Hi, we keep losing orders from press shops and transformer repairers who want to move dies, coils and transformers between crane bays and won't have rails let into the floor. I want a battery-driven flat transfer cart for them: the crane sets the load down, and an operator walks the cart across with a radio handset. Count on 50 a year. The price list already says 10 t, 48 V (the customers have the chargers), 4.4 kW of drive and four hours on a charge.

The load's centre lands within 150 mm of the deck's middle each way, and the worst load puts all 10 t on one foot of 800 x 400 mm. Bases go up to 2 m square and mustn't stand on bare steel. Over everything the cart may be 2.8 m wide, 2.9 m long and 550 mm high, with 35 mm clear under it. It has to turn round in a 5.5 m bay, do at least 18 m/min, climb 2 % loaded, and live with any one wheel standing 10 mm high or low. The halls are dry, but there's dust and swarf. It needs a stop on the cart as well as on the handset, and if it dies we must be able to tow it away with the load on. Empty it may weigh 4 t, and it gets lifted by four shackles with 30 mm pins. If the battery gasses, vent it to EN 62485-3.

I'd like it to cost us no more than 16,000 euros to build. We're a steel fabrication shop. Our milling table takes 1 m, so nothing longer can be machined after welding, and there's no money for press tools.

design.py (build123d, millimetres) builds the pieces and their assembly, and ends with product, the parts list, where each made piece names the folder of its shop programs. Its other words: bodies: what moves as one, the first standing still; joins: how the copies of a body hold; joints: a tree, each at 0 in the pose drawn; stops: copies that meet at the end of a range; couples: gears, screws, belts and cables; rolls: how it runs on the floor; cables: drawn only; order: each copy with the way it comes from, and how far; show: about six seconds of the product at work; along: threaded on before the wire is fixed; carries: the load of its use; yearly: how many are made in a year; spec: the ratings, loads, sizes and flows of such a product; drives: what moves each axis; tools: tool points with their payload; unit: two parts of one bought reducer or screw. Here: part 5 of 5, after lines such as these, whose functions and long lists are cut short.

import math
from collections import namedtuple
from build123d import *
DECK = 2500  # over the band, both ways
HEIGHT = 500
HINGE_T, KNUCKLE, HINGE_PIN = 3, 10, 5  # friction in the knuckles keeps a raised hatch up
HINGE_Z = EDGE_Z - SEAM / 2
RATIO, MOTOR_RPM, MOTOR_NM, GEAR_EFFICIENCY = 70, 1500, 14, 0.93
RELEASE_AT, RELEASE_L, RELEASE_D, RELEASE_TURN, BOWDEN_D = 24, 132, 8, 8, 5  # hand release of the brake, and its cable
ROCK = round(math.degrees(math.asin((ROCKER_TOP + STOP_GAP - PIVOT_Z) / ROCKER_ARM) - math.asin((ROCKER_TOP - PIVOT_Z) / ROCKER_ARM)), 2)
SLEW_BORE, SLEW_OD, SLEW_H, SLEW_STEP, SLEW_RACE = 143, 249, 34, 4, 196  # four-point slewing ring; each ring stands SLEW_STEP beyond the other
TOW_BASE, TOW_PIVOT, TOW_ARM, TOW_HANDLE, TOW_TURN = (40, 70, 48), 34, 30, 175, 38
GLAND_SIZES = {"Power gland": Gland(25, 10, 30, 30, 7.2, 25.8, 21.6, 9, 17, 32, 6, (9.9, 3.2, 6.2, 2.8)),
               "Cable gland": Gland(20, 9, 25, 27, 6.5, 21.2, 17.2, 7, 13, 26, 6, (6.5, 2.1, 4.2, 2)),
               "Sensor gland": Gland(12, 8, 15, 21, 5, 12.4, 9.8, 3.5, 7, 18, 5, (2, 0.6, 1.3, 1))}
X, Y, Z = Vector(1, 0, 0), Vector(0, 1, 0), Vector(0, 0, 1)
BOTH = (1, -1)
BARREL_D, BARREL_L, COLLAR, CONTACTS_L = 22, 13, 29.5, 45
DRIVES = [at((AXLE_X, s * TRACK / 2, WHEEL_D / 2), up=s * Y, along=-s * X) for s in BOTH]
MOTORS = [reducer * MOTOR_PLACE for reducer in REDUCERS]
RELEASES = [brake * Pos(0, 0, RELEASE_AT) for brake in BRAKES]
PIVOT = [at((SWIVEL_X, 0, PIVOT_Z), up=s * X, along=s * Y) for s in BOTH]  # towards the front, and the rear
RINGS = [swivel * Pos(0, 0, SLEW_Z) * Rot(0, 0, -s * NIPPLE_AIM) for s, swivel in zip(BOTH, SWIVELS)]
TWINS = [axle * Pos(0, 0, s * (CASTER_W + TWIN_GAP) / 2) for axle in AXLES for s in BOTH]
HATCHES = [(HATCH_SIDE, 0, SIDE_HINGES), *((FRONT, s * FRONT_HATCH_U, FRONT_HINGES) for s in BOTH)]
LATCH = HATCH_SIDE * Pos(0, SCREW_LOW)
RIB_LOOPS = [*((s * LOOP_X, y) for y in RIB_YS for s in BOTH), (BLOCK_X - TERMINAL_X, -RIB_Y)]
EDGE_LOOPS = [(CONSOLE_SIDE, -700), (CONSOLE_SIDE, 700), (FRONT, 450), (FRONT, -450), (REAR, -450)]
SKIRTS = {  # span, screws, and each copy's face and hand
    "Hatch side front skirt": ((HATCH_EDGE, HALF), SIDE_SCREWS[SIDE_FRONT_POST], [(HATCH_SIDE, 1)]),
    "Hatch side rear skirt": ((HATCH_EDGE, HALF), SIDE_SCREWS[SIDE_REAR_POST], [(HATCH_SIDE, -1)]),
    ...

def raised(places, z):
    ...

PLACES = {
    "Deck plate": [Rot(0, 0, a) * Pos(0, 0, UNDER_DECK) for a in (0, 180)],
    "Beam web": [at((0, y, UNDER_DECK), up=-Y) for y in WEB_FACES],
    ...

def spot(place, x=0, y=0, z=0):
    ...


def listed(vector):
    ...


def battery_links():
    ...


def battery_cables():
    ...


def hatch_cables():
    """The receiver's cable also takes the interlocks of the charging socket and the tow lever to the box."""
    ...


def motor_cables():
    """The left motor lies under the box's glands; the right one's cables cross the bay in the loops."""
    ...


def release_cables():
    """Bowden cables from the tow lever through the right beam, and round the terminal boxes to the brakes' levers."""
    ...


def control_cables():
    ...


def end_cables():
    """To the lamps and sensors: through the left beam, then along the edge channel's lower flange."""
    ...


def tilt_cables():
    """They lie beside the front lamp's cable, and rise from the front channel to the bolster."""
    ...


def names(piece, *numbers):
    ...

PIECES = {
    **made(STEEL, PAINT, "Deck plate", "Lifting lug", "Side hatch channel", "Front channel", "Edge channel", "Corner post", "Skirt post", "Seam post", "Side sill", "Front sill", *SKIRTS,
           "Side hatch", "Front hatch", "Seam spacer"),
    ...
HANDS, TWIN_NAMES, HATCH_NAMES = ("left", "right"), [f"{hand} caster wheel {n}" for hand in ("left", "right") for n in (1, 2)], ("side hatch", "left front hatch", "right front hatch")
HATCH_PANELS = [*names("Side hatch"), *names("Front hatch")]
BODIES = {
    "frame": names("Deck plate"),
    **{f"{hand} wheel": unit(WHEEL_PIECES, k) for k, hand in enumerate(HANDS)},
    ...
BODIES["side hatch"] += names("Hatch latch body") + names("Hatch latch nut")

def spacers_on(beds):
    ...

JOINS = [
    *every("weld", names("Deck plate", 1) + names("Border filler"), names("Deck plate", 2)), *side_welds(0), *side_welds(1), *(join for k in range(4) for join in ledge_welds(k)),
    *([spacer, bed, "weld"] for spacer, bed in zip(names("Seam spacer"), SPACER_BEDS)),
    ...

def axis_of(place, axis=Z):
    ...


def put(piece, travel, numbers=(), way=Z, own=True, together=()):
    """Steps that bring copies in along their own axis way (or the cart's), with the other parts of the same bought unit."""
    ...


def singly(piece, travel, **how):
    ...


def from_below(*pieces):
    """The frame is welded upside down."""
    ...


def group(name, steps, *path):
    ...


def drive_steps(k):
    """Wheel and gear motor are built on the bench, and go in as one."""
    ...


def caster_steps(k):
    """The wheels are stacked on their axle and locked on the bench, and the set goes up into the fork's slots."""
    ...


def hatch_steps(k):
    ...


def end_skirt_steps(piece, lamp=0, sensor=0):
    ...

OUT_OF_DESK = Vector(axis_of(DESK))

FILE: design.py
OPERATORS = [name for piece in ("Emergency stop button", "Halt button", "Key switch", "Selector switch", "Push button") for name in names(piece)]

ORDER = [
    {"put": names("Deck plate", 1)}, *put("Deck plate", 50, [2], Y),
    *put("Beam web", 450, (1, 3), -Y), *from_below("Belly diaphragm", "End diaphragm"), *put("Beam web", 450, (2, 4), -Y),
    *from_below("Bay channel", "Axle channel", "Bay rib", "Torque anchor", "Axle rib", "Cover ledge", "Ledge gusset", "Drip gutter", "Rocker stop", "Bolster"), *put("Pivot boss", 60),
    *from_below("Lifting lug", "Outrigger", "Beam flange", "Wheel pad"), *put("Switch plate", 200), *put("Socket shelf", 50, way=X),
    {"put": names("Box bearer"), "path": [[0, -20, 0], [0, 0, -250]]},
    *put("Side hatch channel", 100, way=-Z), *put("Edge channel", 100, [1], -Z), *put("Front channel", 100, way=-Z), *put("Edge channel", 100, [2], -Z),
    *put("Cable loop", 300, range(1, len(RIB_LOOPS) + 1)), *({"put": [loop], "path": [listed(Vector(axis_of(face)) * -70), [0, 0, -300]]} for loop, (face, _) in zip(names("Cable loop")[len(RIB_LOOPS):], EDGE_LOOPS)),
    *from_below("Corner post", "Skirt post", "Seam post", "Side sill", "Front sill"),
    *(step for piece in ("End border", "Border filler", "Front border", "Front border filler", "Side border") for step in put(piece, 30)), *put("Seam spacer", 30, spacers_on(names("Deck plate"))),
    *singly("Deck rim", 30), *put("Band", 30), *put("Band filler", 30), *put("Towing eye", 30, way=Y),
    *drive_steps(0), *drive_steps(1),
    *(step for n in (1, 2) for step in group(f"tilt switch {n}", [*put("Tilt switch", 80, [n]), *put("Tilt switch nut", 20, [n])], -X * 90)), *put("Tilt switch nut", 40, (3, 4)),
    *group("rocker with casters", [*put("Rocker hub", 50), *put("Rocker web", 50), *put("Rocker seat", 60, way=-Z), *put("Rocker bottom flange", 250, way=-Z), *put("Rocker rib", 100, way=Y),
                                   *put("Rocker top flange", 50), *put("Rocker bush", 80), *put("Rocker nipple", 50), *caster_steps(0), *caster_steps(1)], -Z * 500),
    *put("Rocker pin", 600), *put("Keeper plate", 150, way=-Y), *put("Keeper bolt", 30),
    *put("Beam grommet", 60, (2, 3)), *put("Beam grommet", 60, (1, 4), -Z), *put("Release grommet", 60, [1]), *put("Release grommet", 60, [2], -Z),
    *group("wired control box", [*put("Control box", 50), *group("motor end", [*put("Box motor end", 50), *put("Lid post", 15, (3, 4), -Z)], Z * 200),
                                 *group("supply end", [*put("Box supply end", 50), *put("Lid post", 15, (1, 2), -Z)], Z * 200), *put("Mounting plate", 200),
                                 *(step for name in GLAND_SIZES for step in (*put(f"{name} body", 15, together=[f"{name} seal", f"{name} dome nut"]), *put(f"{name} locknut", 15, way=-Z))),
                                 *(step for piece in ("Motor controller", "Main contactor", "Minus bar", "Converter", "PLC", "Terminal strip", "Safety relay", "Control fuse", "Undervoltage relay") for step in put(piece, 200)),
                                 *put("Device screw", 30), *put("Standoff", 20), *put("Interface board", 200), *put("Board screw", 15)], Z * 300),
    *put("Box screw", 30), *group("lid", [*put("Control box lid", 50), *put("Lid gasket", 40, way=-Z)], Z * 150), *put("Lid screw", 15),
    *put("Main fuse", 100), *put("Isolator", 100), *put("Charging socket", 50), {"put": names("Tow lever base") + names("Tow lever handle"), "path": [[0, -20, 0], [-25, 0, 0], [0, 0, -300]]},
    {"put": names("Radio receiver"), "path": [[0, -20, 0], [0, 0, -300]]}, *put("Switchgear screw", 30), *put("Aerial", 30),
    *group("battery", [*put("Battery tray", 50), *put("Battery stop", 300), *put("Tie rod", 280), *put("Tie foot nut", 20), *put("Battery cushion", 20, range(1, 5)), *put("Battery cushion", 40, range(7, 10), Y),
                       *singly("Battery block", 300),
                       *(step for n in (1, 2) for step in group(f"cushioned bar {n}", [*put("Hold-down bar", 40, [n]), *put("Battery cushion", 20, [4 + n])], Z * 50)),
                       *put("Tie nut", 30), *put("Cable lug", 20, range(1, 15)), *put("Cable lug", 20, (15, 16)),
                       *(step for piece in ("Terminal washer", "Terminal bolt", "Minus bolt", "Terminal cover", "String fuse") for step in put(piece, 40))], -Z * 400), *put("Tray bolt", 30),
    *(step for piece in list(SKIRTS)[:5] for n, (face, _) in enumerate(SKIRTS[piece][2], 1) for step in put(piece, 30, [n], Vector(axis_of(face)), own=False)),
    *group("rear lamp panel", *end_skirt_steps("Rear lamp skirt", lamp=1)), *group("rear sensor panel", *end_skirt_steps("Rear sensor skirt", sensor=1)), *group("front panel", *end_skirt_steps("Front middle skirt", 2, 2)),
    *put("Skirt screw", 20), *put("Data plate", 20), *put("Rivet", 15), *put("Direction plate", 20),
    *hatch_steps(0), *hatch_steps(1), *hatch_steps(2), *put("Hinge frame screw", 15), *put("Hatch screw", 20), *put("Hatch latch tongue", 15, way=-Z), *put("Hatch latch screw", 15),
    *group("console", [*put("Console tub", 50), *put("Console cheek", 30, [1], -Z), *put("Console cheek", 30, [2]), *put("Console bezel", 30),
                       {"put": names("Touch screen"), "path": [listed(OUT_OF_DESK * 30), [0, 200, 0]]}, *put("Screen screw", 15),
                       {"put": OPERATORS, "path": [listed(OUT_OF_DESK * (CONTACTS_L + 2)), [0, 200, 0]]}, *put("Button nut", CONTACTS_L + 5)], Y * 200), *put("Bezel screw", 20),
    *(step for n in (1, 2) for step in group(f"cover {n}", [*put("Service cover", 40, [n]), *put("Seam spacer", 30, spacers_on(names("Service cover", n)))], Z * 40)),
    *put("Cover screw", 30), *put("Overlay sheet", 30), *put("Overlay strip", 30), *put("Overlay strip end", 30),
]


def hinge(name, on, moves, place, axis, **more):
    return {"name": name, "type": "hinge", "on": on, "moves": moves, "at": listed(spot(place)), "axis": listed(axis), **more}


HATCH_UP, HATCH_OPEN, SCREW_OUT, LATCH_TURN = 110, 175, 8 * 360, 90  # a hatch opens until the heads of its hinges' screws nearly meet
UNDONE = [{"side hatch latch": LATCH_TURN}, *({f"{name} screw": SCREW_OUT} for name in HATCH_NAMES[1:])]

JOINTS = [
    *(hinge(f"{hand} drive", "frame", f"{hand} wheel", place, Y) for hand, place in zip(HANDS, DRIVES)),
    *(hinge(f"{hand} motor", "frame", f"{hand} rotor", place, X) for hand, place in zip(HANDS, MOTORS)),
    hinge("tow lever", "frame", "tow lever", PLACES["Tow lever handle"][0], -Z, range=[0, TOW_TURN], after={**UNDONE[0], "side hatch": HATCH_UP}, holds_by=names("Tow lever base") + names("Tow lever handle")),
    *(hinge(f"{hand} release", "frame", f"{hand} release", place, -Y, range=[0, RELEASE_TURN]) for hand, place in zip(HANDS, RELEASES)),
    hinge("rocker", "frame", "rocker", PIVOT[0], X, range=[-ROCK, ROCK], holds_by="load"),  # the floor under the casters sets it
    *(hinge(f"{hand} swivel", "rocker", f"{hand} caster", place, Z) for hand, place in zip(HANDS, raised(RINGS, SLEW_H / 2))),
    *(hinge(twin, f"{HANDS[k // 2]} caster", twin, TWINS[k], Y) for k, twin in enumerate(TWIN_NAMES)),
    *(hinge(name, "frame", name, face * Pos(u, HINGE_Z, KNUCKLE / 2), axis_of(face, -X), range=[0, HATCH_OPEN], after=UNDONE[k],
            holds_by=[f"Hinge {side} leaf-{2 * k + 1}" for side in ("frame", "hatch")]) for k, (name, (face, u, _)) in enumerate(zip(HATCH_NAMES, HATCHES))),
    hinge("side hatch latch", "side hatch", "side hatch latch", LATCH, -Y, range=[0, LATCH_TURN], holds_by=names("Hatch latch body") + names("Hatch latch knob")),
    *({"name": f"{name} screw", "type": "screw", "on": "frame", "moves": f"{name} screw", "at": listed(spot(place)), "axis": axis_of(place), "pitch": 1, "range": [0, SCREW_OUT], "comes_out": True}
      for name, place in zip(HATCH_NAMES[1:], PLACES["Hatch screw"])),
]

PAYLOAD = 10000
RATED = round(MOTOR_NM * RATIO * GEAR_EFFICIENCY, -1)
PEAK = 1800  # at the controller's peak current, under the reducer's 2000; starting a turn on the spot with the full load takes about 1300

product = {
    "name": "Trackless battery transfer cart, 10 t",
    "yearly": 50,
    "pieces": PIECES,
    "bodies": BODIES,
    "joins": JOINS,
    "joints": JOINTS,
    "stops": [*({"joint": "rocker", "at": s * ROCK, "between": ["Rocker top flange-1", stop]} for s, stop in zip(BOTH, names("Rocker stop"))),
              *({"joint": name, "at": 0, "between": [panel, sill]} for name, panel, sill in zip(HATCH_NAMES, HATCH_PANELS, names("Side sill") + names("Front sill")))],
    "couples": [*({"follows": f"{hand} motor", "drive": f"{hand} drive", "ratio": RATIO, "between": [f"Reducer input-{n}", f"Reducer output-{n}"], "unit": True} for n, hand in enumerate(HANDS, 1)),
                *({"follows": f"{hand} release", "drive": "tow lever", "ratio": RELEASE_TURN / TOW_TURN, "cable": True} for hand in HANDS)],
    "drives": [{"joint": f"{hand} drive", "by": [f"Motor stator-{n}", f"Motor rotor-{n}"], "rated": RATED, "peak": PEAK, "speed": round(6 * MOTOR_RPM / RATIO), "brake": True} for n, hand in enumerate(HANDS, 1)],
    "rolls": {"along": [1, 0, 0], "wheels": [*([f"{hand} drive", tread] for hand, tread in zip(HANDS, names("Drive tread"))), *([twin, tread] for twin, tread in zip(TWIN_NAMES, names("Caster tread")))]},
    "tools": [{"on": "Overlay strip-1", "at": [0, 0, HEIGHT], "payload_kg": PAYLOAD}],
    "carries": [{"on": names("Overlay sheet"), "newtons": round(9.81 * PAYLOAD)}],
    # 48 V rail: eight blocks, four in series and two strings, 300 Ah; 105 A rated, 210 A peak. Plus: a 100 A fuse on each string, main fuse 160 A, isolator, contactor,
    #   both controllers, all in 35 mm2; minus: minus bar. Neither pole is joined to the frame. Every battery terminal is covered.
    #   The charging socket lies behind the main fuse (35 mm2). Its interlock contact and the tow lever's switch go to the PLC by the receiver's cable, and block travel.
    # 24 V rail: converter, 8 A, fed ahead of the contactor by a short 16 mm2 tap, the 10 A control fuse and the undervoltage relay's contact. PLC 0.3 A, screen 0.3 A,
    #   receiver 0.1 A, sensors and tilt switches 0.1 A, safety relay 0.1 A, interface board 3.2 A.
    # Key: its own two-core cable takes the fused 48 V from the undervoltage relay's inlet back to that relay's coil (20 mA). With the key off, or the battery under 44 V,
    #   the 24 V rail is dead, the contactor open and the brakes on; with the key off nothing draws from the battery. The isolator is reached by hand, through the latched side hatch.
    # Each motor: its controller, by the orange 3 x 10 mm2 cable (52 A rated, 110 A peak); its Hall sensors and thermistor by the grey one. The PLC gives each controller its speed, and slows turns so that no corner of the cart runs faster than 20 m/min.
    # Each brake (1.25 A), the contactor's coil (0.4 A) and both alarms: low-side outputs of the interface board, switched by the PLC; the coils are quenched at 20 V, so they drop fast.
    # Stop chain: the two contacts of the console's stop button and the receiver's two stop relays form two channels, over the terminal strip to the safety relay.
    #   Its contacts feed brakes and contactor on the board, and the safe torque off of both controllers. It restarts only by a white button, and only if the contactor's
    #   mirror contact shows that it has opened. The PLC reads the switched feed back.
    # Tilt switches: each by its own lead to an input of the PLC. If either is off, or its lead is cut, the PLC drops contactor and brakes and sounds both alarms,
    #   standing or travelling, until the load has been set down nearer the middle.
    # Buttons and radio commands reach the PLC's inputs over the terminal strip, the obstacle sensors directly. Screen: RS-485.
    # The cables end in crimped lugs or plugs and are tied to every loop; plugs, ties and the lugs off the battery are left out
    "cables": [*battery_links(), *battery_cables(), *hatch_cables(), *motor_cables(), *release_cables(), *control_cables(), *end_cables(), *tilt_cables()],
    "order": ORDER,
    "show": [{"move": {"roll": 1200}, "seconds": 2},
             {"move": {"left swivel": 180, "right swivel": -180}, "seconds": 0.8},
             {"move": {"roll": 0}, "seconds": 2},
             {"move": UNDONE[0], "seconds": 0.4},
             {"move": {"side hatch": HATCH_UP}, "seconds": 1}],
    # For dry halls. The battery is charged with the deck clear: air comes in by the open underside, and leaves over the gutters by the covers' slots and the overlay's seams. The control box is gasketed.
    "spec": {"size": [None, DECK, HEIGHT], "grams": 3450000, "volts": 48, "watts": 4400, "run_hours": 4},
}
